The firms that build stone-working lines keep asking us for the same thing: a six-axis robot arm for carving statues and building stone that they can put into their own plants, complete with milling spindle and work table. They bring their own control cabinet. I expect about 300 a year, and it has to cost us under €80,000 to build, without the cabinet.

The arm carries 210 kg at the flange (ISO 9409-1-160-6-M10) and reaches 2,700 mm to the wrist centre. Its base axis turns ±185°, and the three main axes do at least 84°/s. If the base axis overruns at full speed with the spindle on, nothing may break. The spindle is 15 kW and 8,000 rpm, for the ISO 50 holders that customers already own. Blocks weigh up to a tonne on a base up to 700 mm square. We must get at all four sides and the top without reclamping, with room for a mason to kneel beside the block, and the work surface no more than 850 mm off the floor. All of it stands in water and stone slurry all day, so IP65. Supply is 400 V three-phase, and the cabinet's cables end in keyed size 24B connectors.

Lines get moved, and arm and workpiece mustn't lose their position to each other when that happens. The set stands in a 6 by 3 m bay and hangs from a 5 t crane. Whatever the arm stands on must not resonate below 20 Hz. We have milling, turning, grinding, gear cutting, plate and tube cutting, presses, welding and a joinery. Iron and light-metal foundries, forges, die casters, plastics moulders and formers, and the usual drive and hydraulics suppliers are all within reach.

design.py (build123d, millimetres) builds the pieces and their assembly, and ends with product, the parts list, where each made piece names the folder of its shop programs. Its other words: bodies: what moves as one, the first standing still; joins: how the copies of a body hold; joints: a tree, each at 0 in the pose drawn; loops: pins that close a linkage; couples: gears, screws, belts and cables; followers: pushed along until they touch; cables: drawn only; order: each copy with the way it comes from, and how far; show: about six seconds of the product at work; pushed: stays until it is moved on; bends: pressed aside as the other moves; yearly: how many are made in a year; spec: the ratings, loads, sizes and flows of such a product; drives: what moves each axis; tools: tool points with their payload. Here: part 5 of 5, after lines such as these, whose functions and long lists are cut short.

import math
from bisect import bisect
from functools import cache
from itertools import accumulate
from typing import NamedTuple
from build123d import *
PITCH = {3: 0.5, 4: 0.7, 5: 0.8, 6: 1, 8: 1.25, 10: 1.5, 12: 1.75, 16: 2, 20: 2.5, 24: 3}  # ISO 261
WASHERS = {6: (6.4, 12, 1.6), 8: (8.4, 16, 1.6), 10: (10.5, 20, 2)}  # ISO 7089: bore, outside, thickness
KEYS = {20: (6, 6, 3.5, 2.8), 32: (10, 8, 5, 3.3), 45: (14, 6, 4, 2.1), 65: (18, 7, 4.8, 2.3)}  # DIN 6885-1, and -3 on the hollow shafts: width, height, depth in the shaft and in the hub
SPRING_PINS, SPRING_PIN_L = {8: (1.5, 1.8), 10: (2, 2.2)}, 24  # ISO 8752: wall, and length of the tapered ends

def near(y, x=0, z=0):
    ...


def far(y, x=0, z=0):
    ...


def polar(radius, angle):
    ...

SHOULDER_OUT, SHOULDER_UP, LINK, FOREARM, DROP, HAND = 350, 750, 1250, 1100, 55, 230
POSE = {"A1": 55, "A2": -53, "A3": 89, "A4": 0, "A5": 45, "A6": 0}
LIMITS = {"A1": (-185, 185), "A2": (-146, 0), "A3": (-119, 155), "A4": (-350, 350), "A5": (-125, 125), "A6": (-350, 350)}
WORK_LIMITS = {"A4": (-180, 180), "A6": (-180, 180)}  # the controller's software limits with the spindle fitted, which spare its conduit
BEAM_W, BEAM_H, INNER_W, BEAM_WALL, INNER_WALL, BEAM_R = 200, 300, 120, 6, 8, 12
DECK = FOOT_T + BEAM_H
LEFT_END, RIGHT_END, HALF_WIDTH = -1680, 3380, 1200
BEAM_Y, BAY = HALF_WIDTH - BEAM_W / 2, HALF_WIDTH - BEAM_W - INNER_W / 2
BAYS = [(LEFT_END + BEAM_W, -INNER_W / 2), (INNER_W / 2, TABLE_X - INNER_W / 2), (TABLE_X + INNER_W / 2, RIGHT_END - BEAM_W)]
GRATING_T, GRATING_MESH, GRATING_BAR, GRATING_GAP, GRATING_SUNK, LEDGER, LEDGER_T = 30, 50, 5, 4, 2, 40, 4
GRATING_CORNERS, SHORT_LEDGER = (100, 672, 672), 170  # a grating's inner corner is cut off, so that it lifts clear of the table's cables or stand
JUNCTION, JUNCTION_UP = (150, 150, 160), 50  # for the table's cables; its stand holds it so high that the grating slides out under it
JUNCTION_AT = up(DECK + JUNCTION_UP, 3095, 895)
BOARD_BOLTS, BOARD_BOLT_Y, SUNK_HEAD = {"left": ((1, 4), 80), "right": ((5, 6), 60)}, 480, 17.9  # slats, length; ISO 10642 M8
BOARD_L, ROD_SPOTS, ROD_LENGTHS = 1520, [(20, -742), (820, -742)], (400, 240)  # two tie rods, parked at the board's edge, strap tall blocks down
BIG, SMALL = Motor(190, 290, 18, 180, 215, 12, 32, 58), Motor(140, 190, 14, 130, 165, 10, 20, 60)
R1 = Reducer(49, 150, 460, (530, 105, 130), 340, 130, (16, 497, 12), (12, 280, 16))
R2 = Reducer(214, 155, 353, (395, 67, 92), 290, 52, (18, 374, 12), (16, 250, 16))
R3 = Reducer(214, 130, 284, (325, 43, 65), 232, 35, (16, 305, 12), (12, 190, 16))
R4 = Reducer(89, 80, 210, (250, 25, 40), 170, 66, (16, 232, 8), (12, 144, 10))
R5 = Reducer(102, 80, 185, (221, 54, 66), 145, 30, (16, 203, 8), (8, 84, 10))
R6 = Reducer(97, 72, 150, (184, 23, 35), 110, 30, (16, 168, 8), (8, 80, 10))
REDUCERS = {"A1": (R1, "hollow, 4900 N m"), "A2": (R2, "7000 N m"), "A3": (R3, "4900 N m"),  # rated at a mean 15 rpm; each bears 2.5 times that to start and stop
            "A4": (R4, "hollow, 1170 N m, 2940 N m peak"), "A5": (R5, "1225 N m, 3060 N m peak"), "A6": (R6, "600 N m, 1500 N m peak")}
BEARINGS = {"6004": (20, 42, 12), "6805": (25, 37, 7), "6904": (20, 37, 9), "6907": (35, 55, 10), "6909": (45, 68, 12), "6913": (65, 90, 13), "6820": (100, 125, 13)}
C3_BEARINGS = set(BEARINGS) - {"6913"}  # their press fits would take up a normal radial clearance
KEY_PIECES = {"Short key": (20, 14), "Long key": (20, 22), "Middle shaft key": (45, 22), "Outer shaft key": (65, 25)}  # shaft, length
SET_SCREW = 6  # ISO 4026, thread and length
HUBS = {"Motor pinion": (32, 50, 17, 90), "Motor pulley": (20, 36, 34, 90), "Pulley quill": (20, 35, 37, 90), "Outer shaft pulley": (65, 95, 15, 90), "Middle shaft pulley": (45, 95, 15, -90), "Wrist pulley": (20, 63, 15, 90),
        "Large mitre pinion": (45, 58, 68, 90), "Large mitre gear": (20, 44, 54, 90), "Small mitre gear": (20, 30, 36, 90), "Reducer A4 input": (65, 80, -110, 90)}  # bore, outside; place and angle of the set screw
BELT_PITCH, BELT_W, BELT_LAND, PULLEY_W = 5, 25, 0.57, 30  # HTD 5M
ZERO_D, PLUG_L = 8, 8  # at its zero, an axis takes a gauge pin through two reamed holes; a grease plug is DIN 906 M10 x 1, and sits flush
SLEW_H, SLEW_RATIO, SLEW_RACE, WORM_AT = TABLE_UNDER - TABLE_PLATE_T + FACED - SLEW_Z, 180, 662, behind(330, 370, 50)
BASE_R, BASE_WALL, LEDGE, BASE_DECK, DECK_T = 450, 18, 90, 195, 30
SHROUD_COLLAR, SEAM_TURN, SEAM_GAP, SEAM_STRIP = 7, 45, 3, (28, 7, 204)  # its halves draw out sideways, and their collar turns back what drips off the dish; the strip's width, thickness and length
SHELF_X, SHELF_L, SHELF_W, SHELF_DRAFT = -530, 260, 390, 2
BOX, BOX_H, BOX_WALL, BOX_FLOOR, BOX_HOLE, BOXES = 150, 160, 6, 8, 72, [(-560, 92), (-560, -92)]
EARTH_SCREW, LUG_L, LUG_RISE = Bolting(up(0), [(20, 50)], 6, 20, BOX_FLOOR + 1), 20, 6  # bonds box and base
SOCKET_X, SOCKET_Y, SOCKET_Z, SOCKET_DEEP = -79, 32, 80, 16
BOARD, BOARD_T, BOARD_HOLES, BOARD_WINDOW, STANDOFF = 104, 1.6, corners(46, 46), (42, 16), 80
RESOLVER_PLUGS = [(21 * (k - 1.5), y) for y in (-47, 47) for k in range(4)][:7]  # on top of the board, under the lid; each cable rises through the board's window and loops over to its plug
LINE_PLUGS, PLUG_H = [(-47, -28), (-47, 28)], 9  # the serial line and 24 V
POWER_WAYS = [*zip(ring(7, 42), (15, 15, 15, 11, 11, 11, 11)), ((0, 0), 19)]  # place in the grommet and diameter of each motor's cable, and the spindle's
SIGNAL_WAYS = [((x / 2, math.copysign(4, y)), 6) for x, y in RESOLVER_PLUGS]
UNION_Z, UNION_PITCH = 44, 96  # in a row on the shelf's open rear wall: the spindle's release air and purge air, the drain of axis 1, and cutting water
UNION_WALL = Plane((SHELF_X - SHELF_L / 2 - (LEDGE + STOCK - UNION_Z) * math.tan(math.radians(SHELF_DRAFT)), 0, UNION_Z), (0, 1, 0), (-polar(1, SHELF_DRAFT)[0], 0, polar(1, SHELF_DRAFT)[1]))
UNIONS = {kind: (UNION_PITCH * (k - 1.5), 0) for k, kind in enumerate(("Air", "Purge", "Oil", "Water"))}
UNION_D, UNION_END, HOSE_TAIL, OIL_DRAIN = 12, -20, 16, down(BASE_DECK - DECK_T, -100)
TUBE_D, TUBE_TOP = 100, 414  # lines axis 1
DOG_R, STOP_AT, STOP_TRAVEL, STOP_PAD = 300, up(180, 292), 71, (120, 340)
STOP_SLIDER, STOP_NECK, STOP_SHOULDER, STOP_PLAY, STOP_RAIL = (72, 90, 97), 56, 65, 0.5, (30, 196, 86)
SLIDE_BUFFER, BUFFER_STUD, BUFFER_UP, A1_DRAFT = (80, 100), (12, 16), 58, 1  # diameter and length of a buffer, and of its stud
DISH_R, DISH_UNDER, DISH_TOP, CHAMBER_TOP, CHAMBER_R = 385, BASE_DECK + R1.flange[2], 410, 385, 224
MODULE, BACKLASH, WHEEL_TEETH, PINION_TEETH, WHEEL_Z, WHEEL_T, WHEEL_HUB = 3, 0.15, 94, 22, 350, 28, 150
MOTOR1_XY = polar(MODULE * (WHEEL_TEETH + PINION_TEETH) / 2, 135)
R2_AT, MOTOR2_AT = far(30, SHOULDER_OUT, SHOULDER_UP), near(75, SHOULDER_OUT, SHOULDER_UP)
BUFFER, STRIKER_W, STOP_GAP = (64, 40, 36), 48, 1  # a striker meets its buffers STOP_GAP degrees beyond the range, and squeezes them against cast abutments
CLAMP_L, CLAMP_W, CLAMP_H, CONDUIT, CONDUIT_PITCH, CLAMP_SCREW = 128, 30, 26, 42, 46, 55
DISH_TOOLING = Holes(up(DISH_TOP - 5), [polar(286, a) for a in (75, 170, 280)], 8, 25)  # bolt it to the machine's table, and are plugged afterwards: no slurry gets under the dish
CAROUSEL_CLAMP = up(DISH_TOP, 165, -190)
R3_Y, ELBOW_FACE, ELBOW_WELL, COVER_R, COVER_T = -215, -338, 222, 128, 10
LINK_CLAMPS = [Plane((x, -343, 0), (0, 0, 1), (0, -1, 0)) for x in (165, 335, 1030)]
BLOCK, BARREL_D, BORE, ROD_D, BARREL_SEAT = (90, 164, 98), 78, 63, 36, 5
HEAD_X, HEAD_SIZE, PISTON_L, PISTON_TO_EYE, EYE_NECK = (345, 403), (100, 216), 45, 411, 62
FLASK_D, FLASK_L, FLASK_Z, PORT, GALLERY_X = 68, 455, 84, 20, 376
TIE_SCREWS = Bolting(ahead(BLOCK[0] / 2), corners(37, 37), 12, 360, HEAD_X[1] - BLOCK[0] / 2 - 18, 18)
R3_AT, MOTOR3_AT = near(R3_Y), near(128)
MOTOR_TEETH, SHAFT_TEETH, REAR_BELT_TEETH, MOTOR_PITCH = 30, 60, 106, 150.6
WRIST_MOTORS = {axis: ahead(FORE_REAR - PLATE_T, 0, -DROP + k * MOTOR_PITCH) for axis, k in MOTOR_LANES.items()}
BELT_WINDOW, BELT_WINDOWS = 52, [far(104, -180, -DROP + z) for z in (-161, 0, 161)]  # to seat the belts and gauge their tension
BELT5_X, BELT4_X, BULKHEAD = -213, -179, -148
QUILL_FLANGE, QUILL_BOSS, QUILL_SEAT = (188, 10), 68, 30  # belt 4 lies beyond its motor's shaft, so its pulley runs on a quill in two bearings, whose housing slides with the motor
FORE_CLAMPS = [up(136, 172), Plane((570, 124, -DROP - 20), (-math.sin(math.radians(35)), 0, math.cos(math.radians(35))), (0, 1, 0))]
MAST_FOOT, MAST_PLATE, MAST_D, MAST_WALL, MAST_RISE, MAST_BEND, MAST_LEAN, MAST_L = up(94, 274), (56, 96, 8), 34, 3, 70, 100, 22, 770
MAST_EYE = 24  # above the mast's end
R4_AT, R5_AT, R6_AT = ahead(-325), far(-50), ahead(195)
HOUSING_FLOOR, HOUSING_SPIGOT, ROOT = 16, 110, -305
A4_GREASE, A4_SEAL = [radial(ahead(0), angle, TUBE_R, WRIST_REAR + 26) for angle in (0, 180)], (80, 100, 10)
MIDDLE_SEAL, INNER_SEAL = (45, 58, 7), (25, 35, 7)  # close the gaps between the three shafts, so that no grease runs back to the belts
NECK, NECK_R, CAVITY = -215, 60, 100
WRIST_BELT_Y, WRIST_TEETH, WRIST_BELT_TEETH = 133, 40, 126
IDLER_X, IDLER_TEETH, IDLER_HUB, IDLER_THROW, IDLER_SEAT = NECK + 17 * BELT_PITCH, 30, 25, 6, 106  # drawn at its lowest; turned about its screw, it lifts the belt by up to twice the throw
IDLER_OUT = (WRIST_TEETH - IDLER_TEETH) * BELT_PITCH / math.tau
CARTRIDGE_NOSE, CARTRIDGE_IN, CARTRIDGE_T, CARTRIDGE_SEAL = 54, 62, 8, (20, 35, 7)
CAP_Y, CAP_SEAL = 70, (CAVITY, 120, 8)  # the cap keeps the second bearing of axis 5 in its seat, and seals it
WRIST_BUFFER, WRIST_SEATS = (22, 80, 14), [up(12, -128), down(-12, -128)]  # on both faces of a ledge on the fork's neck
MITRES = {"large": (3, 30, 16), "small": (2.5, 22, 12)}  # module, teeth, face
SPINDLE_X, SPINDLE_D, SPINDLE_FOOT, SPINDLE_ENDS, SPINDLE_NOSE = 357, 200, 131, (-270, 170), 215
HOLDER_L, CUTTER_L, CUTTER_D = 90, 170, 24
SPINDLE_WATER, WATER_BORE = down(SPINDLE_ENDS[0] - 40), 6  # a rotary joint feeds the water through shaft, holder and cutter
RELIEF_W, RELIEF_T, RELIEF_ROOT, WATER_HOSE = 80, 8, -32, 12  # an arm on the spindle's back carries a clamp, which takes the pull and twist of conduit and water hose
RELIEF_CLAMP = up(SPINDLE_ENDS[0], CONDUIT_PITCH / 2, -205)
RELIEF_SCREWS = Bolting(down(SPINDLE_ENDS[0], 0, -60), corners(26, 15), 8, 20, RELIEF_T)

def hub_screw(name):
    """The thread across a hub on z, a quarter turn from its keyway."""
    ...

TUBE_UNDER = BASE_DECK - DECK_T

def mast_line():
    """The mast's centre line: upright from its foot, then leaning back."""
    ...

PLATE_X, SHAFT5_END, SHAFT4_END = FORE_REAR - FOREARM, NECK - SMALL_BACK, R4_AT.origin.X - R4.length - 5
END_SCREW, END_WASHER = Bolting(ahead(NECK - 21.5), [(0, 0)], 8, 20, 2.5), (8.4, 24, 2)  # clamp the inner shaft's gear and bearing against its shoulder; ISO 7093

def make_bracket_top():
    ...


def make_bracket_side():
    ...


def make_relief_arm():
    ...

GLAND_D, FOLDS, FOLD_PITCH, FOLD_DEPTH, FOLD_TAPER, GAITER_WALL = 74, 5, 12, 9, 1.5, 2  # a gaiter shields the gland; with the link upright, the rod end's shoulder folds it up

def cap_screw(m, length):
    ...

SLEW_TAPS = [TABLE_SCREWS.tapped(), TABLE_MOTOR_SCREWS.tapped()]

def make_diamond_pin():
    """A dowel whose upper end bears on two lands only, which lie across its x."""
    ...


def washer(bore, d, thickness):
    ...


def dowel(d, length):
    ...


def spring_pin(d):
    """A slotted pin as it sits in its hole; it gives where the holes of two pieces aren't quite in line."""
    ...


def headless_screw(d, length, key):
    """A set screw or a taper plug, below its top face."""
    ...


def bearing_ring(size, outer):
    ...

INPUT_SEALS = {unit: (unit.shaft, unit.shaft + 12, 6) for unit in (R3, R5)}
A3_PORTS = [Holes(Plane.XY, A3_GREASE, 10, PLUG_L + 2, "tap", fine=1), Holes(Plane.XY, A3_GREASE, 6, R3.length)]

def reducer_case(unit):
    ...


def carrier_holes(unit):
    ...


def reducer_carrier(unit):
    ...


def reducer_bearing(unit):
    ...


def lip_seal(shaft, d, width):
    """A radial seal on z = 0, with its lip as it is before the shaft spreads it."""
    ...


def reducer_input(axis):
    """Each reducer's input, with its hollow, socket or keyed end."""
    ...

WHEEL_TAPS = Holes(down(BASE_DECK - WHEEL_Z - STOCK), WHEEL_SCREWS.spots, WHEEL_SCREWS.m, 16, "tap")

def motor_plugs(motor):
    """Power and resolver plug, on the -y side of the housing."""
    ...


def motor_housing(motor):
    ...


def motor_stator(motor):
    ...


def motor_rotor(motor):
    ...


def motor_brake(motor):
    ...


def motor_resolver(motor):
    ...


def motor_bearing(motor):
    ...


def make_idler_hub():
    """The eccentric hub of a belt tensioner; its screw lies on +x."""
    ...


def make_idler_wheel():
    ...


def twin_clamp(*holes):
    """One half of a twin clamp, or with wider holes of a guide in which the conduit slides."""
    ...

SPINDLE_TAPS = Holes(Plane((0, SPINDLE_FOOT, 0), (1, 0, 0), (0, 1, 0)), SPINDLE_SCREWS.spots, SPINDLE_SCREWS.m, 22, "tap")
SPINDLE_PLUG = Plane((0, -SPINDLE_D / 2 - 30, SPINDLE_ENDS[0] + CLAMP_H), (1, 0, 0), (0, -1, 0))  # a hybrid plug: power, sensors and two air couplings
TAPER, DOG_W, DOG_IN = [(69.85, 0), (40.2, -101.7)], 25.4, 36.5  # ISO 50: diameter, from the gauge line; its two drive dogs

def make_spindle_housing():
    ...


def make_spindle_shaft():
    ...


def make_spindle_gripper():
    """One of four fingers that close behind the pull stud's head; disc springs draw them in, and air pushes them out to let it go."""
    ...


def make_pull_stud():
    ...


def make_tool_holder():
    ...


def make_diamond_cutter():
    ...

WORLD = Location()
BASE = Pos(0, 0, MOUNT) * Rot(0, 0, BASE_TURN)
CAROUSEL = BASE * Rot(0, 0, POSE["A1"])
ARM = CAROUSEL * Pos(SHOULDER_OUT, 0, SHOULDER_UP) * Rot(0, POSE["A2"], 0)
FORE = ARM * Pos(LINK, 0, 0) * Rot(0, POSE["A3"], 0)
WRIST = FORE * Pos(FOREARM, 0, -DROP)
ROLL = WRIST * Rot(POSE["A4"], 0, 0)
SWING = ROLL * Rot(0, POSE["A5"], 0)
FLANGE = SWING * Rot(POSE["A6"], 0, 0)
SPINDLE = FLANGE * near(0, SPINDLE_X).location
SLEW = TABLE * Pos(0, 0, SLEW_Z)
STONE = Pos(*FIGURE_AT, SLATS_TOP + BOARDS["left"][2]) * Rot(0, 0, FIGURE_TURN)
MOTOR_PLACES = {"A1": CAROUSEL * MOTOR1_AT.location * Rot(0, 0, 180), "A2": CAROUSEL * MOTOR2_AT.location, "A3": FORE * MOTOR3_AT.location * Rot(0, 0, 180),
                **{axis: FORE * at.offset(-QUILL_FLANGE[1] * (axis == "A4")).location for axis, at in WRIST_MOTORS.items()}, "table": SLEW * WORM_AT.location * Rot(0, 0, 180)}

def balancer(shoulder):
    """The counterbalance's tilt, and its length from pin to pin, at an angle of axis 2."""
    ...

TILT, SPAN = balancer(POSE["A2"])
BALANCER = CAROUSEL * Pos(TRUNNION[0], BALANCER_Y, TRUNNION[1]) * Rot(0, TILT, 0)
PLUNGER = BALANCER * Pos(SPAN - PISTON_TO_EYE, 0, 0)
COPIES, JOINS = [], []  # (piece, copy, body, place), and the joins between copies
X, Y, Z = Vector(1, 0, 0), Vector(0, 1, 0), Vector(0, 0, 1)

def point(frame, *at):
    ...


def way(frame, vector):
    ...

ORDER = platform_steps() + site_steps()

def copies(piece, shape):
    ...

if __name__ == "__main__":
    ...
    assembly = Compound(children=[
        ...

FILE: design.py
        *copies("Set screw", headless_screw(SET_SCREW, SET_SCREW, 3)),  # Set screw
        *copies("End washer", washer(*END_WASHER)),  # End washer
        *copies("Idler hub", make_idler_hub()),  # Idler hub
        *copies("Idler wheel", make_idler_wheel()),  # Idler wheel
        *copies("Bracket top", make_bracket_top()),  # Bracket top
        *copies("Bracket side", make_bracket_side()),  # Bracket side
        *copies("Relief arm", make_relief_arm()),  # Relief arm
        *copies("Relief clamp", twin_clamp(CONDUIT, WATER_HOSE)),  # Relief clamp
        *copies("Spindle housing", make_spindle_housing()),  # Spindle housing
        *copies("Spindle shaft", make_spindle_shaft()),  # Spindle shaft
        *copies("Spindle gripper", make_spindle_gripper()),  # Spindle gripper
        *copies("Pull stud", make_pull_stud()),  # Pull stud
        *copies("Tool holder", make_tool_holder()),  # Tool holder
        *copies("Diamond cutter", make_diamond_cutter()),  # Diamond cutter
        *copies("Main motor housing", motor_housing(BIG)),  # Main motor housing
        *copies("Main motor stator", motor_stator(BIG)),  # Main motor stator
        *copies("Main motor rotor", motor_rotor(BIG)),  # Main motor rotor
        *copies("Main motor brake", motor_brake(BIG)),  # Main motor brake
        *copies("Main motor resolver", motor_resolver(BIG)),  # Main motor resolver
        *copies("Main motor bearing", motor_bearing(BIG)),  # Main motor bearing
        *copies("Wrist motor housing", motor_housing(SMALL)),  # Wrist motor housing
        *copies("Wrist motor stator", motor_stator(SMALL)),  # Wrist motor stator
        *copies("Wrist motor rotor", motor_rotor(SMALL)),  # Wrist motor rotor
        *copies("Wrist motor brake", motor_brake(SMALL)),  # Wrist motor brake
        *copies("Wrist motor resolver", motor_resolver(SMALL)),  # Wrist motor resolver
        *copies("Wrist motor bearing", motor_bearing(SMALL)),  # Wrist motor bearing
        *copies("Reducer A1 case", reducer_case(R1)),  # Reducer A1 case
        *copies("Reducer A1 carrier", reducer_carrier(R1)),  # Reducer A1 carrier
        *copies("Reducer A1 output bearing", reducer_bearing(R1)),  # Reducer A1 output bearing
        *copies("Reducer A1 seal", lip_seal(R1.carrier, R1.carrier + 16, 6)),  # Reducer A1 seal
        *copies("Reducer A1 input", reducer_input("A1")),  # Reducer A1 input
        *copies("Reducer A2 case", reducer_case(R2)),  # Reducer A2 case
        *copies("Reducer A2 carrier", reducer_carrier(R2)),  # Reducer A2 carrier
        *copies("Reducer A2 output bearing", reducer_bearing(R2)),  # Reducer A2 output bearing
        *copies("Reducer A2 seal", lip_seal(R2.carrier, R2.carrier + 16, 6)),  # Reducer A2 seal
        *copies("Reducer A2 input", reducer_input("A2")),  # Reducer A2 input
        *copies("Reducer A3 case", reducer_case(R3)),  # Reducer A3 case
        *copies("Reducer A3 carrier", reducer_carrier(R3)),  # Reducer A3 carrier
        *copies("Reducer A3 output bearing", reducer_bearing(R3)),  # Reducer A3 output bearing
        *copies("Reducer A3 seal", lip_seal(R3.carrier, R3.carrier + 16, 6)),  # Reducer A3 seal
        *copies("Reducer A3 input seal", lip_seal(*INPUT_SEALS[R3])),  # Reducer A3 input seal
        *copies("Reducer A3 input", reducer_input("A3")),  # Reducer A3 input
        *copies("Reducer A4 case", reducer_case(R4)),  # Reducer A4 case
        *copies("Reducer A4 carrier", reducer_carrier(R4)),  # Reducer A4 carrier
        *copies("Reducer A4 output bearing", reducer_bearing(R4)),  # Reducer A4 output bearing
        *copies("Reducer A4 seal", lip_seal(R4.carrier, R4.carrier + 16, 6)),  # Reducer A4 seal
        *copies("Reducer A4 input", reducer_input("A4")),  # Reducer A4 input
        *copies("Reducer A5 case", reducer_case(R5)),  # Reducer A5 case
        *copies("Reducer A5 carrier", reducer_carrier(R5)),  # Reducer A5 carrier
        *copies("Reducer A5 output bearing", reducer_bearing(R5)),  # Reducer A5 output bearing
        *copies("Reducer A5 seal", lip_seal(R5.carrier, R5.carrier + 16, 6)),  # Reducer A5 seal
        *copies("Reducer A5 input seal", lip_seal(*INPUT_SEALS[R5])),  # Reducer A5 input seal
        *copies("Reducer A5 input", reducer_input("A5")),  # Reducer A5 input
        *copies("Reducer A6 case", reducer_case(R6)),  # Reducer A6 case
        *copies("Reducer A6 carrier", reducer_carrier(R6)),  # Reducer A6 carrier
        *copies("Reducer A6 output bearing", reducer_bearing(R6)),  # Reducer A6 output bearing
        *copies("Reducer A6 seal", lip_seal(R6.carrier, R6.carrier + 16, 6)),  # Reducer A6 seal
        *copies("Reducer A6 input", reducer_input("A6")),  # Reducer A6 input
        *copies("Bearing 6004 outer ring", bearing_ring("6004", True)),  # Bearing 6004 outer ring
        *copies("Bearing 6004 inner ring", bearing_ring("6004", False)),  # Bearing 6004 inner ring
        *copies("Bearing 6805 outer ring", bearing_ring("6805", True)),  # Bearing 6805 outer ring
        *copies("Bearing 6805 inner ring", bearing_ring("6805", False)),  # Bearing 6805 inner ring
        *copies("Bearing 6904 outer ring", bearing_ring("6904", True)),  # Bearing 6904 outer ring
        *copies("Bearing 6904 inner ring", bearing_ring("6904", False)),  # Bearing 6904 inner ring
        *copies("Bearing 6907 outer ring", bearing_ring("6907", True)),  # Bearing 6907 outer ring
        *copies("Bearing 6907 inner ring", bearing_ring("6907", False)),  # Bearing 6907 inner ring
        *copies("Bearing 6909 outer ring", bearing_ring("6909", True)),  # Bearing 6909 outer ring
        *copies("Bearing 6909 inner ring", bearing_ring("6909", False)),  # Bearing 6909 inner ring
        *copies("Bearing 6913 outer ring", bearing_ring("6913", True)),  # Bearing 6913 outer ring
        *copies("Bearing 6913 inner ring", bearing_ring("6913", False)),  # Bearing 6913 inner ring
        *copies("Bearing 6820 outer ring", bearing_ring("6820", True)),  # Bearing 6820 outer ring
        *copies("Bearing 6820 inner ring", bearing_ring("6820", False)),  # Bearing 6820 inner ring
        *copies("Dowel 8x24", dowel(8, 24)),  # Dowel 8x24
        *copies("Dowel 10x24", dowel(10, 24)),  # Dowel 10x24
        *copies("Dowel 20x60", dowel(20, 60)),  # Dowel 20x60
        *copies("Diamond pin", make_diamond_pin()),  # Diamond pin
        *copies("Spring pin 8x24", spring_pin(8)),  # Spring pin 8x24
        *copies("Spring pin 10x24", spring_pin(10)),  # Spring pin 10x24
        *copies("Washer M6", washer(*WASHERS[6])),  # Washer M6
        *copies("Washer M8", washer(*WASHERS[8])),  # Washer M8
        *copies("Washer M10", washer(*WASHERS[10])),  # Washer M10
        *copies("Screw M3x8", cap_screw(3, 8)),  # Screw M3x8
        *copies("Screw M4x10", cap_screw(4, 10)),  # Screw M4x10
        *copies("Screw M5x16", cap_screw(5, 16)),  # Screw M5x16
        *copies("Screw M5x20", cap_screw(5, 20)),  # Screw M5x20
        *copies("Screw M6x12", cap_screw(6, 12)),  # Screw M6x12
        *copies("Screw M6x16", cap_screw(6, 16)),  # Screw M6x16
        *copies("Screw M6x20", cap_screw(6, 20)),  # Screw M6x20
        *copies("Screw M6x30", cap_screw(6, 30)),  # Screw M6x30
        *copies("Screw M8x20", cap_screw(8, 20)),  # Screw M8x20
        *copies("Screw M8x30", cap_screw(8, 30)),  # Screw M8x30
        *copies("Screw M8x35", cap_screw(8, 35)),  # Screw M8x35
        *copies("Screw M8x40", cap_screw(8, 40)),  # Screw M8x40
        *copies("Screw M8x60", cap_screw(8, 60)),  # Screw M8x60
        *copies("Screw M8x65", cap_screw(8, 65)),  # Screw M8x65
        *copies("Screw M10x25", cap_screw(10, 25)),  # Screw M10x25
        *copies("Screw M10x30", cap_screw(10, 30)),  # Screw M10x30
        *copies("Screw M10x35", cap_screw(10, 35)),  # Screw M10x35
        *copies("Screw M10x40", cap_screw(10, 40)),  # Screw M10x40
        *copies("Screw M10x45", cap_screw(10, 45)),  # Screw M10x45
        *copies("Screw M12x35", cap_screw(12, 35)),  # Screw M12x35
        *copies("Screw M12x40", cap_screw(12, 40)),  # Screw M12x40
        *copies("Screw M12x45", cap_screw(12, 45)),  # Screw M12x45
        *copies("Screw M12x110", cap_screw(12, 110)),  # Screw M12x110
        *copies("Screw M12x360", cap_screw(12, 360)),  # Screw M12x360
        *copies("Screw M16x40", cap_screw(16, 40)),  # Screw M16x40
        *copies("Screw M16x45", cap_screw(16, 45)),  # Screw M16x45
        *copies("Screw M16x50", cap_screw(16, 50)),  # Screw M16x50
        *copies("Screw M16x55", cap_screw(16, 55)),  # Screw M16x55
    ])

# ---------------------------------------------------------------- the product

CREAM, GREY, BLACK, STEEL, ALLOY = "#dcd9c6 paint", "#b9bcae paint", "#26272a paint", "bright steel", "aluminium"
MADE = {
    ("structural steel S355", GREY): ["Long beam", "End beam", "Spine beam", "Cross beam"],
    ("mild steel S235", GREY): ["Platform foot", "Lifting sleeve", "Ledger", "Table drum", "Table post", "Table strut", "Table side", "Table bearer", "Table slat", "Mast foot", "Hose mast",
                                "Table apron", "Table seat", "Table plate", "Short ledger", "Diagonal ledger", "Relief arm"],
    ("mild steel S235", "#c9c8b2 paint"): ["Pedestal post", "Pedestal wing", "Pedestal plate", "Pedestal sole"],
    ("plywood", "#dfc6ad paint"): ["Work board", "Side board"],
    ("ductile iron", CREAM): ["Base frame", "Carousel", "Link arm"],
    ("aluminium A356", CREAM): ["Forearm", "Wrist fork", "Swing housing", "Wrist cover", "Terminal box"],
    ("aluminium 6061-T6", CREAM): ["Motor plate", "Quill housing", "Wrist housing", "Bracket top", "Bracket side"],
    ("aluminium 6061-T6", "#8c8e8c paint"): ["Elbow cover"],
    ("aluminium 6061-T6", ALLOY): ["Cable tube", "Cartridge", "Seal cap", "Pulley spacer"],
    ("aluminium 5052-H32", CREAM): ["Box lid"],
    ("ABS", "#34363a plastic"): ["Shroud"],
    ("ABS", "#2b2c30 plastic"): ["Balancer cover"],
    ("rubber NBR", "black rubber"): ["Box gasket", "Wrist gasket"],
    ("FR4", "green"): ["Resolver board"],
    ("alloy steel 42CrMo4", STEEL): ["Centre wheel", "Short cross shaft", "Long cross shaft", "Coupling sleeve", "Inner shaft", "Pulley quill"],
    ("alloy steel 42CrMo4", "blackened steel"): ["Trunnion pin", "Eye pin", "Trunnion sleeve", "Stop pin"],
    ("alloy steel 42CrMo4", CREAM): ["Roll flange", "Tool flange"],
    ("case-hardening steel 16MnCr5", STEEL): ["Motor pinion"],
    ("structural steel S355", STEEL): ["Barrel", "Outer shaft", "Middle shaft", "Middle shaft end"],
    ("steel C45", "blackened steel"): ["Trunnion block", "Cylinder head"],
    ("steel C45", "zinc steel"): ["Stop rail", "Stop slider"],
    ("cast iron", "grey steel"): ["Piston"],
    ("hardened shaft steel", "chrome"): ["Piston rod"],
    ("phosphor bronze", "bronze"): ["Trunnion bush", "Rod gland"]}


def bought(name, material, finish, grams=None, **more):
    return {"bought": name, "material": material, "finish": finish, **({"grams": grams} if grams else {}), **more}


def thread(male, d, pitch, start, end):
    return {"male": male, "d": d, "pitch": pitch, "from": start, "to": end}


def along_z(male, d, start, end, pitch=None):
    return thread(male, d, pitch or PITCH[d], [0, 0, start], [0, 0, end])


REDUCER_GRAMS = {"A1": (76000, 66000, 8000, 4400), "A2": (44000, 56000, 2600, 2200), "A3": (24000, 30000, 1500, 2200), "A4": (8600, 9200, 650, 1050), "A5": (6200, 6600, 600, 500), "A6": (4000, 3500, 460, 860)}
MOTORS = {"Main": ("AC servomotor 400 V 4.9 kW, 3000 rpm, 27 N m at standstill, 80 N m peak, with 24 V brake and resolver", (10500, 12000, 6400, 3400, 300, 200)),
          "Wrist": ("AC servomotor 400 V 2.4 kW, 7.6 N m, 28 N m peak, with 24 V brake and resolver", (3700, 4000, 2000, 1200, 200, 100))}
SPINDLE_NAME = "stone milling spindle motor 400 V 15 kW, 8000 rpm, water-cooled, ISO 50 with sprung gripper, separate ports for release air and purge air, and rotary joint for water through the tool"
SLEWING_NAME = f"slewing ring {SLEW_RACE} with enclosed worm gearbox, {SLEW_RATIO} to 1, for 100 kN and 4000 N m"
ROD_END_NAME = "hydraulic rod end with sealed spherical bearing, PTFE-lined, maintenance-free, bore 35, male M24, 120 kN"
UNION_THREAD, PORT_THREAD = [along_z(True, UNION_D, 0, UNION_END, 1.5)], [along_z(True, 10, 0, -PLUG_L, 1)]
BOUGHT = {
    **{f"{size} grating": bought(f"steel grating {bay[1] - bay[0] - 2 * GRATING_GAP:.0f} x {BAY - 2 * GRATING_GAP:.0f} x {GRATING_T}, one corner cut {corner}, galvanised", "steel", "zinc steel")
       for size, bay, corner in zip(("Rear", "Middle", "Front"), BAYS, GRATING_CORNERS)},
    "Lashing point": bought("weld-on lashing socket M24 with cap, 5 t", "steel", GREY),
    "Long tie rod": {"bought": f"ROD M12x{ROD_LENGTHS[0]}", "finish": "blackened steel"}, "Short tie rod": {"bought": f"ROD M12x{ROD_LENGTHS[1]}", "finish": "blackened steel"}, "Tie rod nut": {"bought": "ISO4032 M12"},
    **{f"{piece} board bolt": {"bought": f"ISO10642 M8x{length}"} for piece, (_, length) in zip(("Work", "Side"), BOARD_BOLTS.values())}, "Board nut": {"bought": "ISO7040 M8"},
    "Stone figure": bought("block of limestone, part carved", "stone", "#d9bda3 paint", 90000, prop=True),
    "Anchor bolt": {"bought": "ISO4017 M24x70"}, "Anchor washer": {"bought": "ISO7089 M24"},
    **{f"{kind} union": bought(f"screw-in bulkhead {what} M12x1.5 with push-lock hose tail 8 mm", "brass", "brass", threads=UNION_THREAD)
       for kind, what in zip(UNIONS, ("air union", "air union", "self-closing oil drain coupling", "water union"))},
    "Drain tail": bought("screw-in push-lock hose tail 8 mm, M10x1", "brass", "brass", threads=PORT_THREAD),
    "Floor anchor": bought("bonded floor anchor M20 with washer and nut", "steel", "zinc steel"), "Diamond pin": bought("dowel pin 20 m6 x 60, hardened, relieved to a diamond", "steel", "ground steel"),
    "Junction box": bought("steel junction box {} x {} x {} on a weld-on stand, with terminals and glands, IP65".format(*JUNCTION), "steel", GREY),
    "Slewing housing": bought(SLEWING_NAME, "cast iron", GREY, threads=SLEW_TAPS[1].threads()), "Slewing ring": bought(SLEWING_NAME, "alloy steel", "grey steel", threads=SLEW_TAPS[0].threads()),
    "Slewing worm": bought(SLEWING_NAME, "alloy steel", STEEL),
    **{f"{kind} grommet": bought(f"split rubber cable grommet for a {BOX_HOLE} mm hole, with {len(ways)} cable holes, EPDM", "rubber", "black rubber") for kind, ways in (("Signal", SIGNAL_WAYS), ("Power", POWER_WAYS))},
    "Earth lug": bought("cranked ring terminal M6, 10 mm2, tinned", "copper", "zinc steel"),
    **{f"{kind} socket": bought(f"heavy-duty modular panel socket size 24B with gasket, keyed, IP65, {poles} and earth", "aluminium", "grey paint", 300)
       for kind, poles in (("Base", "16 poles 250 V 16 A"), ("Main", "12 poles 1000 V 70 A"), ("Wrist", "12 poles 690 V 40 A, 24 poles 250 V 10 A"))},
    "Board standoff": bought(f"male-female hexagon standoff M3 x {STANDOFF} + 6", "brass", "brass", threads=[along_z(True, 3, 0, -6), along_z(False, 3, STANDOFF, STANDOFF - 9)]),
    "Cover standoff": bought("male-female hexagon standoff M6 x 32 + 9", "steel", "zinc steel", threads=[along_z(True, 6, 0, -9), along_z(False, 6, 32, 14)]),
    "Cover washer": bought("rubber washer 6.2 x 14 x 1.5, EPDM", "rubber", "black rubber"),
    **{f"{name} seal": bought("rotary shaft seal {} x {} x {}, with dust lip, FKM".format(*sizes), "rubber", "black rubber")
       for name, sizes in (("Centre", (TUBE_D, 120, 12)), ("Housing", A4_SEAL), ("Middle shaft", MIDDLE_SEAL), ("Inner shaft", INNER_SEAL), ("Cartridge", CARTRIDGE_SEAL), ("Cap", CAP_SEAL))},
    "Grease plug": bought("taper screw plug DIN906 M10x1, steel, hexagon socket 5", "steel", "zinc steel", threads=PORT_THREAD),
    **{f"{name} plug": bought(f"rubber blanking plug, hole {hole} mm, EPDM", "rubber", "black rubber") for name, hole in (("Window", BELT_WINDOW), ("Dish", DISH_TOOLING.d))},
    "Seam strip": bought("rubber H profile {} x {}, EPDM, cut to {}".format(*SEAM_STRIP), "rubber", "black rubber"),
    **{f"{name} buffer": bought("polyurethane stop pad {} x {} x {} on a steel sole".format(*sizes), "polyurethane", "black plastic") for name, sizes in (("Stop", BUFFER), ("Wrist", WRIST_BUFFER))},
    "Slide buffer": bought("polyurethane stop buffer {} x {}, 95 Shore A, on a steel sole with stud M{} x {}".format(*SLIDE_BUFFER, *BUFFER_STUD), "polyurethane", "black plastic",
                           threads=[along_z(True, BUFFER_STUD[0], 0, -BUFFER_STUD[1])]),
    "Hose clamp": bought(f"twin conduit clamp half, {CONDUIT} mm", "PP", "#4a4b4d plastic"), "Hose guide": bought(f"twin sliding guide half for conduit {CONDUIT} mm", "POM", "#4a4b4d plastic"),
    "Relief clamp": bought(f"twin conduit clamp half, {CONDUIT} and {WATER_HOSE} mm", "PP", "#4a4b4d plastic"),
    "Mast eye": bought("tube end plug with hose guide ring 22 mm", "POM", "white plastic"),
    "Rod end": bought(ROD_END_NAME, "steel", "blackened steel", threads=[thread(True, 24, 3, [-EYE_NECK, 0, 0], [-EYE_NECK - 36, 0, 0])]), "Rod end ball": bought(ROD_END_NAME, "bearing steel", "chrome"),
    "Breather": bought("sintered breather filter M10x1, 10 micron, water-repellent", "brass", "brass", threads=PORT_THREAD),
    "Pressure gauge": bought("pressure gauge 40 mm, 0 to 250 bar, glycerine-filled, rear port M10x1 with captive seal", "stainless steel", STEEL, 110, threads=PORT_THREAD),
    "Rod wiper": bought("hydraulic rod wiper 36 x 44 x 7, metal-cased, with scraper lip, polyurethane", "rubber", "blue rubber"),
    "Rod gaiter": bought(f"rubber bellows for a {ROD_D} mm rod, collar {GLAND_D}, {FOLDS} folds, NBR", "rubber", "black rubber", flexible=True),
    "Accumulator": bought("piston accumulator 0.9 litre, 350 bar, nitrogen at 100 bar, with gas valve, burst disc and sealed M20x1.5 port", "steel", BLACK, 6000, threads=[along_z(True, PORT, 0, -16, 1.5)]),
    "Screw plug": bought("hydraulic screw plug M10x1 with captive seal, 400 bar", "steel", "zinc steel", threads=PORT_THREAD),
    "Filling valve": bought("hydraulic filling check valve M10x1 with captive seal and cap, 400 bar", "steel", "zinc steel", threads=PORT_THREAD),
    "Grease nipple": bought("cone-headed lubricating nipple, M6 thread", "zinc steel", "zinc steel", threads=[along_z(True, 6, 0, -5.5)]),
    "Rod seal": bought("hydraulic rod seal 36 x 46 x 8, polyurethane u-cup, 400 bar", "rubber", "blue rubber"),
    "Piston seal": bought("hydraulic piston seal 63 x 53 x 6, polyurethane, 400 bar", "rubber", "blue rubber"),
    "Barrel O-ring": {"bought": "ORING 68x2.5"}, "Piston O-ring": {"bought": "ORING 20x2.5"},
    **{piece: bought(f"timing pulley HTD 5M, {teeth} teeth, 25 mm belt, {kind}, bore {HUBS[piece][0]} H7, keyway {KEYS[HUBS[piece][0]][0]}, tapped M6", "steel", "blackened steel", threads=hub_screw(piece).threads())
       for piece, teeth, kind in (("Motor pulley", MOTOR_TEETH, "with hub"), ("Outer shaft pulley", SHAFT_TEETH, "flanged"), ("Middle shaft pulley", SHAFT_TEETH, "flanged"), ("Wrist pulley", WRIST_TEETH, "plain"))},
    "Quill pulley": bought(f"timing pulley HTD 5M, {MOTOR_TEETH} teeth, 25 mm belt, plain, bore {QUILL_SEAT} H7", "steel", "blackened steel"),
    **{f"Idler {part}": bought("eccentric belt tensioner on ball bearings, flanged, HTD 5M, 30 teeth, 25 mm belt", "steel", finish) for part, finish in (("hub", STEEL), ("wheel", "blackened steel"))},
    "Rear belt": bought("timing belt round-tooth 5 mm, carbon cord, 25 wide, endless, 530 long, 106 teeth", "rubber", "black rubber", flexible=True),
    "Wrist belt": bought("timing belt round-tooth 5 mm, carbon cord, 25 wide, endless, 630 long, 126 teeth", "rubber", "black rubber", flexible=True),
    **{piece: bought(f"ground mitre gear, module {MITRES[size][0]}, {MITRES[size][1]} teeth, case-hardened, bore {HUBS[piece][0]} H7, keyway {KEYS[HUBS[piece][0]][0]}, tapped M6", "steel", STEEL, threads=hub_screw(piece).threads())
       for piece, size in (("Large mitre pinion", "large"), ("Large mitre gear", "large"), ("Small mitre gear", "small"))},
    **{piece: bought(f"parallel key DIN6885 A {KEYS[d][0]} x {KEYS[d][1]} x {length}, steel C45", "steel C45", STEEL) for piece, (d, length) in KEY_PIECES.items()},
    "Set screw": {"bought": f"ISO4026 M{SET_SCREW}x{SET_SCREW}"}, "End washer": bought("large washer ISO7093 M8, 8.4 x 24 x 2, steel", "steel", "zinc steel"), **{f"Washer M{m}": {"bought": f"ISO7089 M{m}"} for m in WASHERS},
    "Spindle housing": bought(SPINDLE_NAME, "stainless steel", "#c7ab90 paint", 52000, threads=SPINDLE_TAPS.threads() + RELIEF_SCREWS.tapped().threads()),
    "Spindle shaft": bought(SPINDLE_NAME, "steel", "#c7ab90 paint", 20000), "Spindle gripper": bought(SPINDLE_NAME, "alloy steel", STEEL),
    "Pull stud": bought("pull stud DIN 69872 A for ISO 50, M24, bored for water", "steel", "blackened steel", threads=[along_z(True, 24, 0, 34)]),
    "Tool holder": bought("ISO 50 tool holder for stone tools, G1/2, bored for water", "steel", "blackened steel", threads=[along_z(False, 24, TAPER[1][1], TAPER[1][1] + 36), along_z(False, 21, HOLDER_L, HOLDER_L - 24, 1.814)]),
    "Diamond cutter": bought("sintered diamond finger cutter 24 mm, G1/2, bored for water", "steel", "blackened steel", threads=[along_z(True, 21, 0, -20, 1.814)]),
    **{f"{size} motor {part}": bought(name, material, finish, g) for size, (name, grams) in MOTORS.items() for (part, material, finish), g in zip(
        (("housing", "aluminium", "#55575b paint"), ("stator", "steel", "copper"), ("rotor", "steel", STEEL), ("brake", "steel", "blackened steel"), ("resolver", "steel", "brass"), ("bearing", "bearing steel", STEEL)), grams)},
    **{f"Reducer {axis} {part}": bought(f"cycloidal reducer, size {unit.flange[0]}, {unit.ratio} to 1, {rating}", material, finish, g, **({"threads": threads} if threads else {}))
       for axis, (unit, rating) in REDUCERS.items() for (part, material, finish, threads), g in zip(
        (("case", "alloy steel", CREAM if unit is R4 else "grey steel", 0), ("carrier", "alloy steel", STEEL, carrier_holes(unit).threads() + A3_PORTS[0].threads() * (unit is R3)), ("output bearing", "bearing steel", "chrome", 0),
         ("input", "alloy steel", "blackened steel", WHEEL_TAPS.threads() if unit is R1 else hub_screw("Reducer A4 input").threads() * (unit is R4)), ("seal", "rubber", "black rubber", 0),
         *[("input seal", "rubber", "black rubber", 0)] * (unit in INPUT_SEALS)), (*REDUCER_GRAMS[axis], None, None))},
    **{f"Bearing {size} {side} ring": bought(f"sealed ball bearing {size}, {bore} x {d} x {width}" + ", clearance C3" * (size in C3_BEARINGS), "bearing steel", "ground steel") for size, (bore, d, width) in BEARINGS.items() for side in ("outer", "inner")},
    **{piece: {"bought": piece.replace("Screw", "ISO4762").replace("Dowel", "ISO2338")} for piece, *_ in COPIES if piece.startswith(("Screw M", "Dowel"))},
    **{f"Spring pin {d}x{SPRING_PIN_L}": bought(f"slotted spring pin ISO 8752 {d} x {SPRING_PIN_L}, heavy duty", "spring steel", "blackened steel") for d in SPRING_PINS},
    "Screw M12x360": bought("hydraulic cylinder tie screw M12 x 360, hexagon socket, 10.9", "alloy steel", "blackened steel", threads=[along_z(True, 12, 49 - TIE_SCREWS.length, -TIE_SCREWS.length)])}


def hinge(name, on, moves, frame, at, axis, **more):
    return {"name": name, "type": "hinge", "on": on, "moves": moves, "at": point(frame, *at), "axis": way(frame, axis), **more}


def axis_joint(name, on, moves, frame, at, axis):
    return hinge(name, on, moves, frame, at, axis, range=[limit - POSE[name] for limit in LIMITS[name]])


def shaft_joint(moves, on, frame, at, axis):
    return hinge(moves, on, moves, frame, at, axis)


def drive(joint, size, k, ratio, peak, speed, efficiency=0.8, most=math.inf, **more):
    """Rated torque is what the motor holds without end, through its gearing, and at most the reducer's; peak is the least of what the motor gives and the reducer bears."""
    torque, efficiency = (27, 0.85) if size == "Main" else (7.6, efficiency)
    return {"joint": joint, "by": [f"{size} motor housing-{k}", f"{size} motor rotor-{k}"], "rated": min(torque * ratio * efficiency // 5 * 5, most), "peak": peak, "speed": speed, "brake": True, **more}


def couple(follows, leads, between, **more):
    return {"follows": follows, "drive": leads, "between": between, **more}


TILTS = [balancer(angle)[0] for angle in range(LIMITS["A2"][0], LIMITS["A2"][1] + 1)]
BELT_RATIO, TIP = SHAFT_TEETH / MOTOR_TEETH, SPINDLE_NOSE + HOLDER_L + CUTTER_L
BODIES = list(dict.fromkeys(copy[2] for copy in COPIES))


def spots(carrier, frame, *places):
    """Points of a cable's way on one body: x, y, z and, where the way is forced, its heading."""
    return [(carrier, Vector(point(frame, *p[:3])), Vector(way(frame, p[3])) if p[3:] else None) for p in places]


def clamped(carrier, frame, at, side, heading):
    """The way through one hole of a twin clamp."""
    return spots(carrier, frame, *[(*at.from_local_coords((side * CONDUIT_PITCH / 2, end * heading * CLAMP_W / 2, CLAMP_H)), at.y_dir * heading) for end in (-1, 1)])


def headed(route):
    chords = [(b[1] - a[1]).normalized() for a, b in zip(route, route[1:])]
    return [(carrier, at, heading or (before + after).normalized()) for (carrier, at, heading), before, after in zip(route, [chords[0], *chords], [*chords, chords[-1]])]


def strand(route, u, v):
    """The way of one cable of a bundle, u and v off its middle."""
    across, out = Y, []
    for carrier, at, heading in headed(route):
        across = (across - heading * across.dot(heading)).normalized()
        out.append((carrier, at + across * u + heading.cross(across) * v, heading))
    return out


def cable(d, finish, route):
    return {"d": d, "finish": finish, "through": [[carrier, list(at), list(heading)] for carrier, at, heading in headed(route)]}


def up_axis_1(x, y, lane):
    """Under the base in its lane, and up through the cable tube at x, y."""
    return spots("base", BASE, (-340, lane, 32, X), (-150, (lane + y) / 2, 42), (x, y, TUBE_UNDER + 20, Z)) + spots("carousel", CAROUSEL, (x, y, TUBE_TOP - 14, Z))


def from_box(k, inside, x, y):
    return spots("base", BASE * Pos(*BOXES[k], LEDGE), *inside, (x, y, -BASE_WALL / 2, -Z), (x + 64, y, -66, X))


def service_loop(plug, hole):
    """Up from a plug on the resolver board, over, and down through the board's window."""
    board, bend, over = BOX_FLOOR + STANDOFF + BOARD_T, BOX_H - 34, Vector(hole) - Vector(plug)
    return [(*plug, board + PLUG_H, Z), (*plug, bend, Z), (*(Vector(*plug, bend + over.length / 2) + over / 2), over.normalized()), (*hole, bend, -Z), (*hole, board, -Z)]


def to_plug(axis, k):
    plug = motor_plugs(BIG if axis in ("A1", "A2", "A3") else SMALL)[k]
    return spots({"A1": "carousel", "A2": "carousel", "table": "base"}.get(axis, "forearm"), MOTOR_PLACES[axis], (*plug.origin, -plug.z_dir))


def table_cables(k, inside, hole, d):
    """From a box on the base down past the grating's corner, along the floor and round the long beam into the junction box; and from there along the grating, under the sweep of the tie rods, to the table's motor."""
    (x, y), corner, rise = BOXES[1 - k], (-INNER_W / 2 - LEDGER - 14, INNER_W / 2 + 30 - 16 * k), JUNCTION_AT.origin.X - 56 + 16 * k
    way_down = from_box(1 - k, inside, *hole)[:-1] + spots("base", BASE, (x - 16, y + hole[1], 0, -Z), (x - 16, y + hole[1], -60, -Z))
    floor = spots("base", WORLD, (-190, 190, DECK + 110), (*corner, DECK + 20, -Z), (*corner, 50 + d / 2, -Z), (corner[0] + 50, corner[1], d / 2, X), (rise - 400, corner[1], d / 2, X),
                  (rise, 600, d / 2, Y), (rise, HALF_WIDTH - 20, d / 2, Y), (rise, HALF_WIDTH + 24, 60, Z), (rise, HALF_WIDTH + 24, DECK + 30, Z))
    back = spots("base", JUNCTION_AT.location, (rise - JUNCTION_AT.origin.X, JUNCTION[1] / 2, 90, -Y))
    lane, lying = 40 * k - 20, d / 2 - JUNCTION_UP - GRATING_SUNK
    side = spots("base", JUNCTION_AT.location, (-JUNCTION[0] / 2, lane, 50, -X), (-230, lane, lying, -X), (-330 - lane, -100, lying, -Y))
    return [cable(d, "#26272a rubber", way_down + floor + back), cable(d, "#26272a rubber", side + to_plug("table", k))]


def along_link(side):
    return [spot for at in LINK_CLAMPS for spot in clamped("link arm", ARM, at, side, -1)]

def harness():
    outlet, tilted = FORE_CLAMPS
    motor_way = (clamped("carousel", CAROUSEL, CAROUSEL_CLAMP, -1, -1) + spots("carousel", CAROUSEL, (190, -335, 505), (300, -385, 690)) + along_link(1)
                 + spots("link arm", ARM, (1200, -392, 10), (1340, -385, -75)) + spots("forearm", FORE, (160, -235, 225), (148, -135, 238)) + clamped("forearm", FORE, outlet, -1, 1))
    tool_rise = clamped("carousel", CAROUSEL, CAROUSEL_CLAMP, 1, -1) + spots("carousel", CAROUSEL, (232, -330, 495), (335, -380, 665))
    tool_way = along_link(-1) + spots("link arm", ARM, (1165, -405, -45), (1285, -445, -160)) + spots("forearm", FORE, (245, -345, 155), (235, -145, 175)) + clamped("forearm", FORE, outlet, 1, 1)
    tool_loop = spots("forearm", FORE, (205, 255, 130), (205, 560, 30), (255, 540, -190), (355, 265, -230), (455, 185, -180)) + clamped("forearm", FORE, tilted, -1, 1)  # a reserve, which slides through the guide
    wrist_loop = spots("forearm", FORE, (745, 215, -35), (865, 445, -75), (930, 630, -230), (975, 560, -440), (1050, 315, -530))
    plug = clamped("flange", SPINDLE, RELIEF_CLAMP, -1, 1) + spots("flange", SPINDLE, (*SPINDLE_PLUG.origin, -SPINDLE_PLUG.z_dir))
    dusty = spots("carousel", CAROUSEL, (470, 40, 470), (500, -150, 400), (440, -320, 385), (385, -400, 510), (410, -405, 720))
    cables = [cable(CONDUIT, "#26272a rubber", motor_way), cable(CONDUIT, "#26272a rubber", tool_rise + tool_way + tool_loop + wrist_loop + plug), cable(26, "#c7ab90 rubber", dusty)]
    motor_trunk = up_axis_1(-8, -16, 0) + spots("carousel", CAROUSEL, (66, 14, 474, X), (150, -8, 470), (168, -80, 458)) + motor_way
    tool_trunk = up_axis_1(22, 8, -40) + spots("carousel", CAROUSEL, (90, 36, 464, X), (180, 10, 464), (200, -90, 454)) + tool_rise + tool_way
    fans = {"A1": spots("carousel", CAROUSEL, (50, 110, 500), (130, 200, 550), (70, 300, 610)), "A2": spots("carousel", CAROUSEL, (20, 120, 490), (130, 260, 490), (260, 284, 530)), "A3": spots("forearm", FORE, (110, 160, 210), (20, 270, 230))}
    fans |= {axis: spots("forearm", FORE, (110, 150, 175), (-120, 200, 160), (-310, 195, at.origin.Z + 40)) for axis, at in WRIST_MOTORS.items()}
    lanes = {"A1": ((-30, 10), (-22, 22)), "A2": ((-8, 30), (6, 32)), "A3": ((0, 10.5), (-11, -9.5)), "A4": ((-12.3, 1.5), (11, -9.5)), "A5": ((12.3, 1.5), (-3.7, -13.5)), "A6": ((0, -3), (3.7, -13.5))}
    inside = SOCKET_X + SOCKET_DEEP
    for n, (axis, (hole, power), (resolver, signal)) in enumerate(zip(MOTOR_PLACES, POWER_WAYS, SIGNAL_WAYS)):
        starts = ([(inside, -SOCKET_Y if n < 3 else SOCKET_Y, SOCKET_Z + 24 * (n if n < 3 else n - 3) - 36, X)], service_loop(RESOLVER_PLUGS[n], resolver))
        for k, (spot, d) in enumerate(((hole, power), (resolver, signal))):
            if axis == "table":
                cables += table_cables(k, starts[k], spot, d)
                continue
            trunk = up_axis_1(*lanes[axis][k], 30 + 16 * n + 32 * k) if n < 2 else strand(motor_trunk, *lanes[axis][k])
            cables.append(cable(d, "#26272a rubber", from_box(1 - k, starts[k], *spot) + trunk + strand(fans[axis] + to_plug(axis, k), 0, 14 * k)[:-1] + to_plug(axis, k)))
    cables.append(cable(POWER_WAYS[-1][1], "#26272a rubber", from_box(1, [(inside, -SOCKET_Y, SOCKET_Z + 36, X)], 0, 0) + tool_trunk + tool_loop + wrist_loop + plug))
    tails = {kind: spots("base", BASE, (*UNION_WALL.from_local_coords((y, 0, UNION_END - HOSE_TAIL)), -UNION_WALL.z_dir), (SHELF_X, y, UNION_Z + 6, X)) for kind, (y, _) in UNIONS.items()}
    for kind, finish, angle in (("Air", "blue rubber", 90), ("Purge", "red rubber", 130)):
        cables.append(cable(8, finish, tails[kind] + strand(tool_trunk + tool_loop + wrist_loop + plug, *polar(13.5, angle))))
    cables.append(cable(12, "#26272a rubber", tails["Oil"] + spots("base", BASE, (-350, 0, 62), (-160, 0, 92), (*OIL_DRAIN.offset(6 + HOSE_TAIL).origin, Z))))
    for x, y in LINE_PLUGS:
        cables.append(cable(5, "grey rubber", spots("base", BASE * Pos(*BOXES[0], LEDGE), (inside, math.copysign(SOCKET_Y, y), SOCKET_Z + 45, X), (x, y, BOX_FLOOR + STANDOFF + BOARD_T + PLUG_H, -Z))))
    (x, y), = EARTH_SCREW.spots
    cables += [cable(6, "#9bb52a rubber", spots("base", BASE * Pos(*box, LEDGE), (inside, SOCKET_Y + 4, SOCKET_Z - 50, X), (-42, y - 14, 20), (x - LUG_L, y, BOX_FLOOR + LUG_RISE, X))) for box in BOXES]
    mast, eye = FORE * MAST_FOOT.location * Pos(0, 0, MAST_PLATE[2]), mast_line() @ 1 + (mast_line() % 1) * MAST_EYE
    water = (tails["Water"] + up_axis_1(22, 26, 18) + spots("carousel", CAROUSEL, (45, 100, 462), (130, 225, 445), (370, 225, 440)) + dusty
             + strand(tool_way, 0, -15) + spots("forearm", mast, (-45, 85, 110), (12, 30, 185), (eye.X + 50, -62, eye.Z - 80), (*eye, Y), (eye.X + 62, 80, eye.Z - 60))
             + spots("forearm", FORE, (620, 190, 100), (600, 330, -10), (450, 520, -40), (320, 540, -110), (320, 400, -175), (390, 250, -178), (455, 175, -135)) + clamped("forearm", FORE, tilted, 1, 1)
             + [(carrier, at + Vector(way(FORE, Vector(aside))), heading) for (carrier, at, heading), aside in zip(wrist_loop, ((0, 0, 34), (24, 0, 24), (34, 0, 0), (30, 0, -24), (20, 0, -34)))]
             + clamped("flange", SPINDLE, RELIEF_CLAMP, 1, 1) + spots("flange", SPINDLE, (74, -135, -262), (72, -85, -335), (34, -34, -388), (*SPINDLE_WATER.offset(HOSE_TAIL).origin, Z)))
    return cables + [cable(WATER_HOSE, "#dcc36a rubber", water)]


def carve(x, y, z, roll, seconds, turns):
    tip, (aside, below) = (BASE.inverse() * STONE * Pos(x, y, z)).position, polar(TIP, roll)
    along = math.sqrt(tip.X ** 2 + tip.Y ** 2 - aside ** 2)
    out, high = along - SPINDLE_X - SHOULDER_OUT, tip.Z + below - SHOULDER_UP
    reach, fore = math.hypot(out, high), math.hypot(FOREARM, DROP)
    shoulder = -math.degrees(math.atan2(high, out) + math.acos((LINK ** 2 + reach ** 2 - fore ** 2) / (2 * LINK * reach)))
    elbow = math.degrees(math.acos((reach ** 2 - LINK ** 2 - fore ** 2) / (2 * LINK * fore)) - math.atan2(DROP, FOREARM))
    angles = {"A1": math.degrees(math.atan2(tip.Y, tip.X) + math.atan2(aside, along)), "A2": shoulder, "A3": elbow, "A4": 0, "A5": -shoulder - elbow, "A6": roll}
    return {"move": {**{axis: round(angle - POSE[axis], 1) for axis, angle in angles.items()}, "spindle": 360 * turns}, "seconds": seconds}


CABLES = harness()

product = {
    "name": "Six-axis stone carving robot",
    "yearly": 300,
    "pieces": {**{piece: {"folder": piece.lower().replace(" ", "_"), "material": material, "finish": finish} for (material, finish), pieces in MADE.items() for piece in pieces}, **BOUGHT},
    "bodies": {carrier: [copy[1] for copy in COPIES if copy[2] == carrier] for carrier in BODIES},
    "joins": JOINS,
    # The controller ends each range, and axes 1, 2, 3 and 5 have buffers a degree behind that. Every axis is zeroed on a gauge pin: straight through for axes 1 to 3 and the table, a two-pin gauge for axes 4 to 6
    # Axes 4 and 6 have no stops. The spindle's conduit and hose draw up to 2.2 m out of their two loops, and pull on the relief clamp; at work the drives keep to the limits that they list
    "joints": [
        axis_joint("A1", "base", "carousel", BASE, (0, 0, BASE_DECK + R1.length / 2), Z),
        axis_joint("A2", "carousel", "link arm", ARM, (0, R2_AT.origin.Y - R2.length / 2, 0), Y),
        axis_joint("A3", "link arm", "forearm", FORE, (0, R3_Y + R3.length / 2, 0), Y),
        axis_joint("A4", "forearm", "fork", WRIST, (R4_AT.origin.X - R4.length / 2, 0, 0), X),
        axis_joint("A5", "fork", "swing", ROLL, (0, 0, 0), Y),
        axis_joint("A6", "swing", "flange", SWING, (R6_AT.origin.X - R6.length / 2, 0, 0), X),
        shaft_joint("spindle", "flange", SPINDLE, (0, 0, 0), Z),
        hinge("table", "base", "table", SLEW, (0, 0, SLEW_H / 2), Z),
        shaft_joint("table rotor", "base", MOTOR_PLACES["table"], (0, 0, 100), Z),
        {**hinge("stop slider", "base", "stop slider", BASE * STOP_AT.location, (0, 0, STOP_SLIDER[2] / 2), Y, range=[-STOP_TRAVEL, STOP_TRAVEL]), "type": "slide"},
        shaft_joint("centre wheel", "carousel", CAROUSEL, (0, 0, BASE_DECK + R1.length / 2), Z),
        shaft_joint("rotor 1", "carousel", CAROUSEL, (*MOTOR1_XY, DISH_TOP + 12), Z),
        shaft_joint("rotor 2", "carousel", ARM, (0, MOTOR2_AT.origin.Y + 12, 0), Y),
        shaft_joint("rotor 3", "forearm", FORE, (0, MOTOR3_AT.origin.Y + 12, 0), Y),
        shaft_joint("outer shaft", "forearm", FORE, (BULKHEAD + 6, 0, -DROP), X),
        shaft_joint("rotor 4", "forearm", MOTOR_PLACES["A4"], (0, 0, -12), Z),
        shaft_joint("input 5", "fork", ROLL, (0, R5_AT.origin.Y - R5.length / 2, 0), Y),
        shaft_joint("cross shaft 5", "fork", ROLL, (NECK, -CARTRIDGE_IN - 6, 0), Y),
        shaft_joint("middle shaft", "fork", ROLL, (ROOT + 6, 0, 0), X),
        shaft_joint("rotor 5", "forearm", MOTOR_PLACES["A5"], (0, 0, -12), Z),
        shaft_joint("input 6", "swing", SWING, (R6_AT.origin.X - R6.length / 2, 0, 0), X),
        shaft_joint("centre shaft", "swing", SWING, (0, CARTRIDGE_IN + 6, 0), Y),
        shaft_joint("cross shaft 6", "fork", ROLL, (NECK, CARTRIDGE_IN + 6, 0), Y),
        shaft_joint("rotor 6", "fork", ROLL, (SHAFT5_END - 4, 0, 0), X),
        *[shaft_joint(f"idler {axis}", "fork", ROLL * side.location, (IDLER_X, IDLER_OUT, WRIST_BELT_Y + PULLEY_W / 2), Z) for axis, side in (("5", near(0)), ("6", far(0)))],
        hinge("balancer", "carousel", "balancer", BALANCER, (0, 0, 0), Y, range=[min(TILTS) - TILT, max(TILTS) - TILT]),
        {**hinge("piston", "balancer", "piston", PLUNGER, (0, 0, 0), X, range=[BLOCK[0] / 2 - BARREL_SEAT + PISTON_L + PISTON_TO_EYE - SPAN, HEAD_X[0] + BARREL_SEAT + PISTON_TO_EYE - SPAN]), "type": "slide"}],
    "loops": [{"between": ["piston", "link arm"], "at": point(BALANCER, SPAN, 0, 0), "axis": way(BALANCER, Y)}],
    "followers": [{"joint": "stop slider", "between": ["Stop pin-1", "Stop pin-2"], "pushed": True}],
    "bends": [["Rod gaiter-1", "Rod end-1"], ["Rod gaiter-1", "Link arm-1"]],
    "couples": [
        couple("table rotor", "table", ["Slewing worm-1", "Slewing ring-1"], ratio=SLEW_RATIO, unit=True),
        couple("centre wheel", "A1", ["Reducer A1 input-1", "Reducer A1 case-1"], ratio=R1.ratio, unit=True),
        couple("rotor 1", "centre wheel", ["Motor pinion-1", "Centre wheel-1"], ratio=-WHEEL_TEETH / PINION_TEETH),
        couple("rotor 2", "A2", ["Reducer A2 input-1", "Reducer A2 case-1"], ratio=-R2.ratio, unit=True),
        couple("rotor 3", "A3", ["Reducer A3 input-1", "Reducer A3 input seal-1"], ratio=-R3.ratio, unit=True),
        couple("outer shaft", "A4", ["Reducer A4 input-1", "Reducer A4 carrier-1"], ratio=R4.ratio, unit=True),
        couple("rotor 4", "outer shaft", ["Quill pulley-1", "Outer shaft pulley-1"], belt="Rear belt-1"),
        couple("input 5", "A5", ["Reducer A5 input-1", "Reducer A5 carrier-1"], ratio=R5.ratio, unit=True),
        couple("cross shaft 5", "input 5", ["Wrist pulley-2", "Wrist pulley-1"], belt="Wrist belt-1"),
        couple("idler 5", "input 5", ["Idler wheel-1", "Wrist pulley-1"], belt="Wrist belt-1"),
        couple("middle shaft", "cross shaft 5", ["Large mitre pinion-1", "Large mitre gear-1"], ratio=-1),
        couple("rotor 5", "middle shaft", ["Motor pulley-1", "Middle shaft pulley-1"], belt="Rear belt-2"),
        couple("input 6", "A6", ["Reducer A6 input-1", "Reducer A6 carrier-1"], ratio=R6.ratio, unit=True),
        couple("centre shaft", "input 6", ["Small mitre gear-4", "Small mitre gear-2"], ratio=-1),
        couple("cross shaft 6", "centre shaft", ["Wrist pulley-3", "Wrist pulley-4"], belt="Wrist belt-2"),
        couple("idler 6", "centre shaft", ["Idler wheel-2", "Wrist pulley-4"], belt="Wrist belt-2"),
        couple("rotor 6", "cross shaft 6", ["Small mitre gear-1", "Small mitre gear-3"], ratio=1)],
    "drives": [
        drive("A1", "Main", 1, R1.ratio * WHEEL_TEETH / PINION_TEETH, 12000, 86),
        drive("A2", "Main", 3, R2.ratio, 14500, 84),
        drive("A3", "Main", 2, R3.ratio, 12000, 84, most=4900),
        drive("A4", "Wrist", 1, R4.ratio * BELT_RATIO, 2700, 100, work_limits=WORK_LIMITS["A4"]),
        drive("A5", "Wrist", 2, R5.ratio * BELT_RATIO, 2500, 110, most=1200, **{"with": "A4"}),
        drive("A6", "Wrist", 3, R6.ratio, 1500, 184, work_limits=WORK_LIMITS["A6"], **{"with": "A4"}),  # its motor turns with axis 5 too, and the controller corrects both
        drive("table", "Wrist", 4, SLEW_RATIO, 2000, 30, efficiency=0.45),
        {"joint": "spindle", "by": ["Spindle housing-1", "Spindle shaft-1"], "rated": 36, "peak": 54, "speed": 48000, "brake": False}],
    "tools": [{"on": "Tool flange-1", "at": point(FLANGE, HAND, 0, 0), "payload_kg": 210}],  # the bare arm's rating, of which spindle and bracket take 90 kg
    # The controller's cabinet stands apart; its cables end at the four keyed sockets on the base. All power cables are screened PUR for 90 C, sized for six loaded cables in one bundle at 40 C.
    # Drive bus, 400 V three-phase, fused in the cabinet: seven servo drives, through box 2 to each motor's large plug.
    #   A1 to A3: 22 A without end and 64 A peak, on nine 70 A poles of the main socket, in 15 mm cables of 4 x 6 + 2 x 1.5 mm2.
    #   A4 to A6 and the table: 9 A and 32 A, on the twelve 40 A poles of the wrist socket, in 11 mm cables of 4 x 1.5 + 2 x 1 mm2.
    # Spindle inverter, 400 V 30 A: on the main socket's other three poles, and through the tool conduit in a 19 mm cable of 4 x 10 mm2 and three pairs (thermistor, tool clamped, tool released) to the spindle's plug.
    # Brake rail, 24 V 7 A: one switched output an axis, on the pair in that motor's power cable; brakes and the spindle's pairs take 20 of the wrist socket's 24 small poles. The brakes hold without current.
    # Logic rail, 24 V 0.3 A, backed by the cabinet's battery: to the resolver board in box 1, which reads seven resolvers and seven thermistors (6 mm screened cables of four pairs, to each motor's small plug) and reports on an RS-485 line.
    #   A third core tells it that the mains has failed; it then follows the axes until their brakes have stopped them, and stores their turn counts.
    # Stop circuit, two channels, in the cabinet: it opens the contactors of drive bus, spindle and brake rail.
    # Earth, 10 mm2: from the sockets to each box's own screw, which bonds the base, and in every power cable to its motor, which bonds carousel, forearm and platform.
    # Cutting water, 4 bar: from the base's union through axis 1 and the mast's eye, to the spindle's jacket, its nozzles and the cutter's bore.
    # Release air, 6 bar: from a 3/2 valve in the cabinet, which vents it unless the spindle stands still, by the air union and a blue hose in the tool conduit to the spindle's release port.
    # Purge air, 1.5 bar, always on: from the cabinet's regulator, whose pressure switch frees water and spindle, by the purge union and a red hose of its own to the spindle's nose seal.
    "cables": CABLES,
    "order": ORDER,
    "show": [
        {"move": {"A1": 8, "A2": -12, "A3": -18, "A4": 30, "A5": 28, "spindle": 360}, "seconds": 1},
        carve(0, 0, 880, 90, 1.1, 3), carve(0, 0, 708, 90, 0.5, 5), carve(0, -120, 770, 135, 0.6, 7), carve(0, -85, 570, 150, 0.5, 9), carve(0, -84, 340, 150, 0.7, 11), carve(-90, -130, 200, 150, 0.5, 13),
        carve(120, -130, 200, 150, 0.8, 16), carve(120, -300, 420, 135, 0.5, 18), {"move": {"table": -45, "spindle": 360 * 24}, "seconds": 2.5}],
    "spec": {"grams": 3620000,  # the arm's 1270 kg, and an estimate of 2350 kg for spindle, pedestal, platform, table and stone
             "volts": 400, "ip": 65, "mates": [["Tool flange-1", "PCD 160"]],
             "loads": [{"in": "Barrel-1", "bar": 250}, {"on": "Work board-1", "newtons": 10000, "way": [0, 0, -1], "at": point(STONE, 0, 0, 0)}]},
}
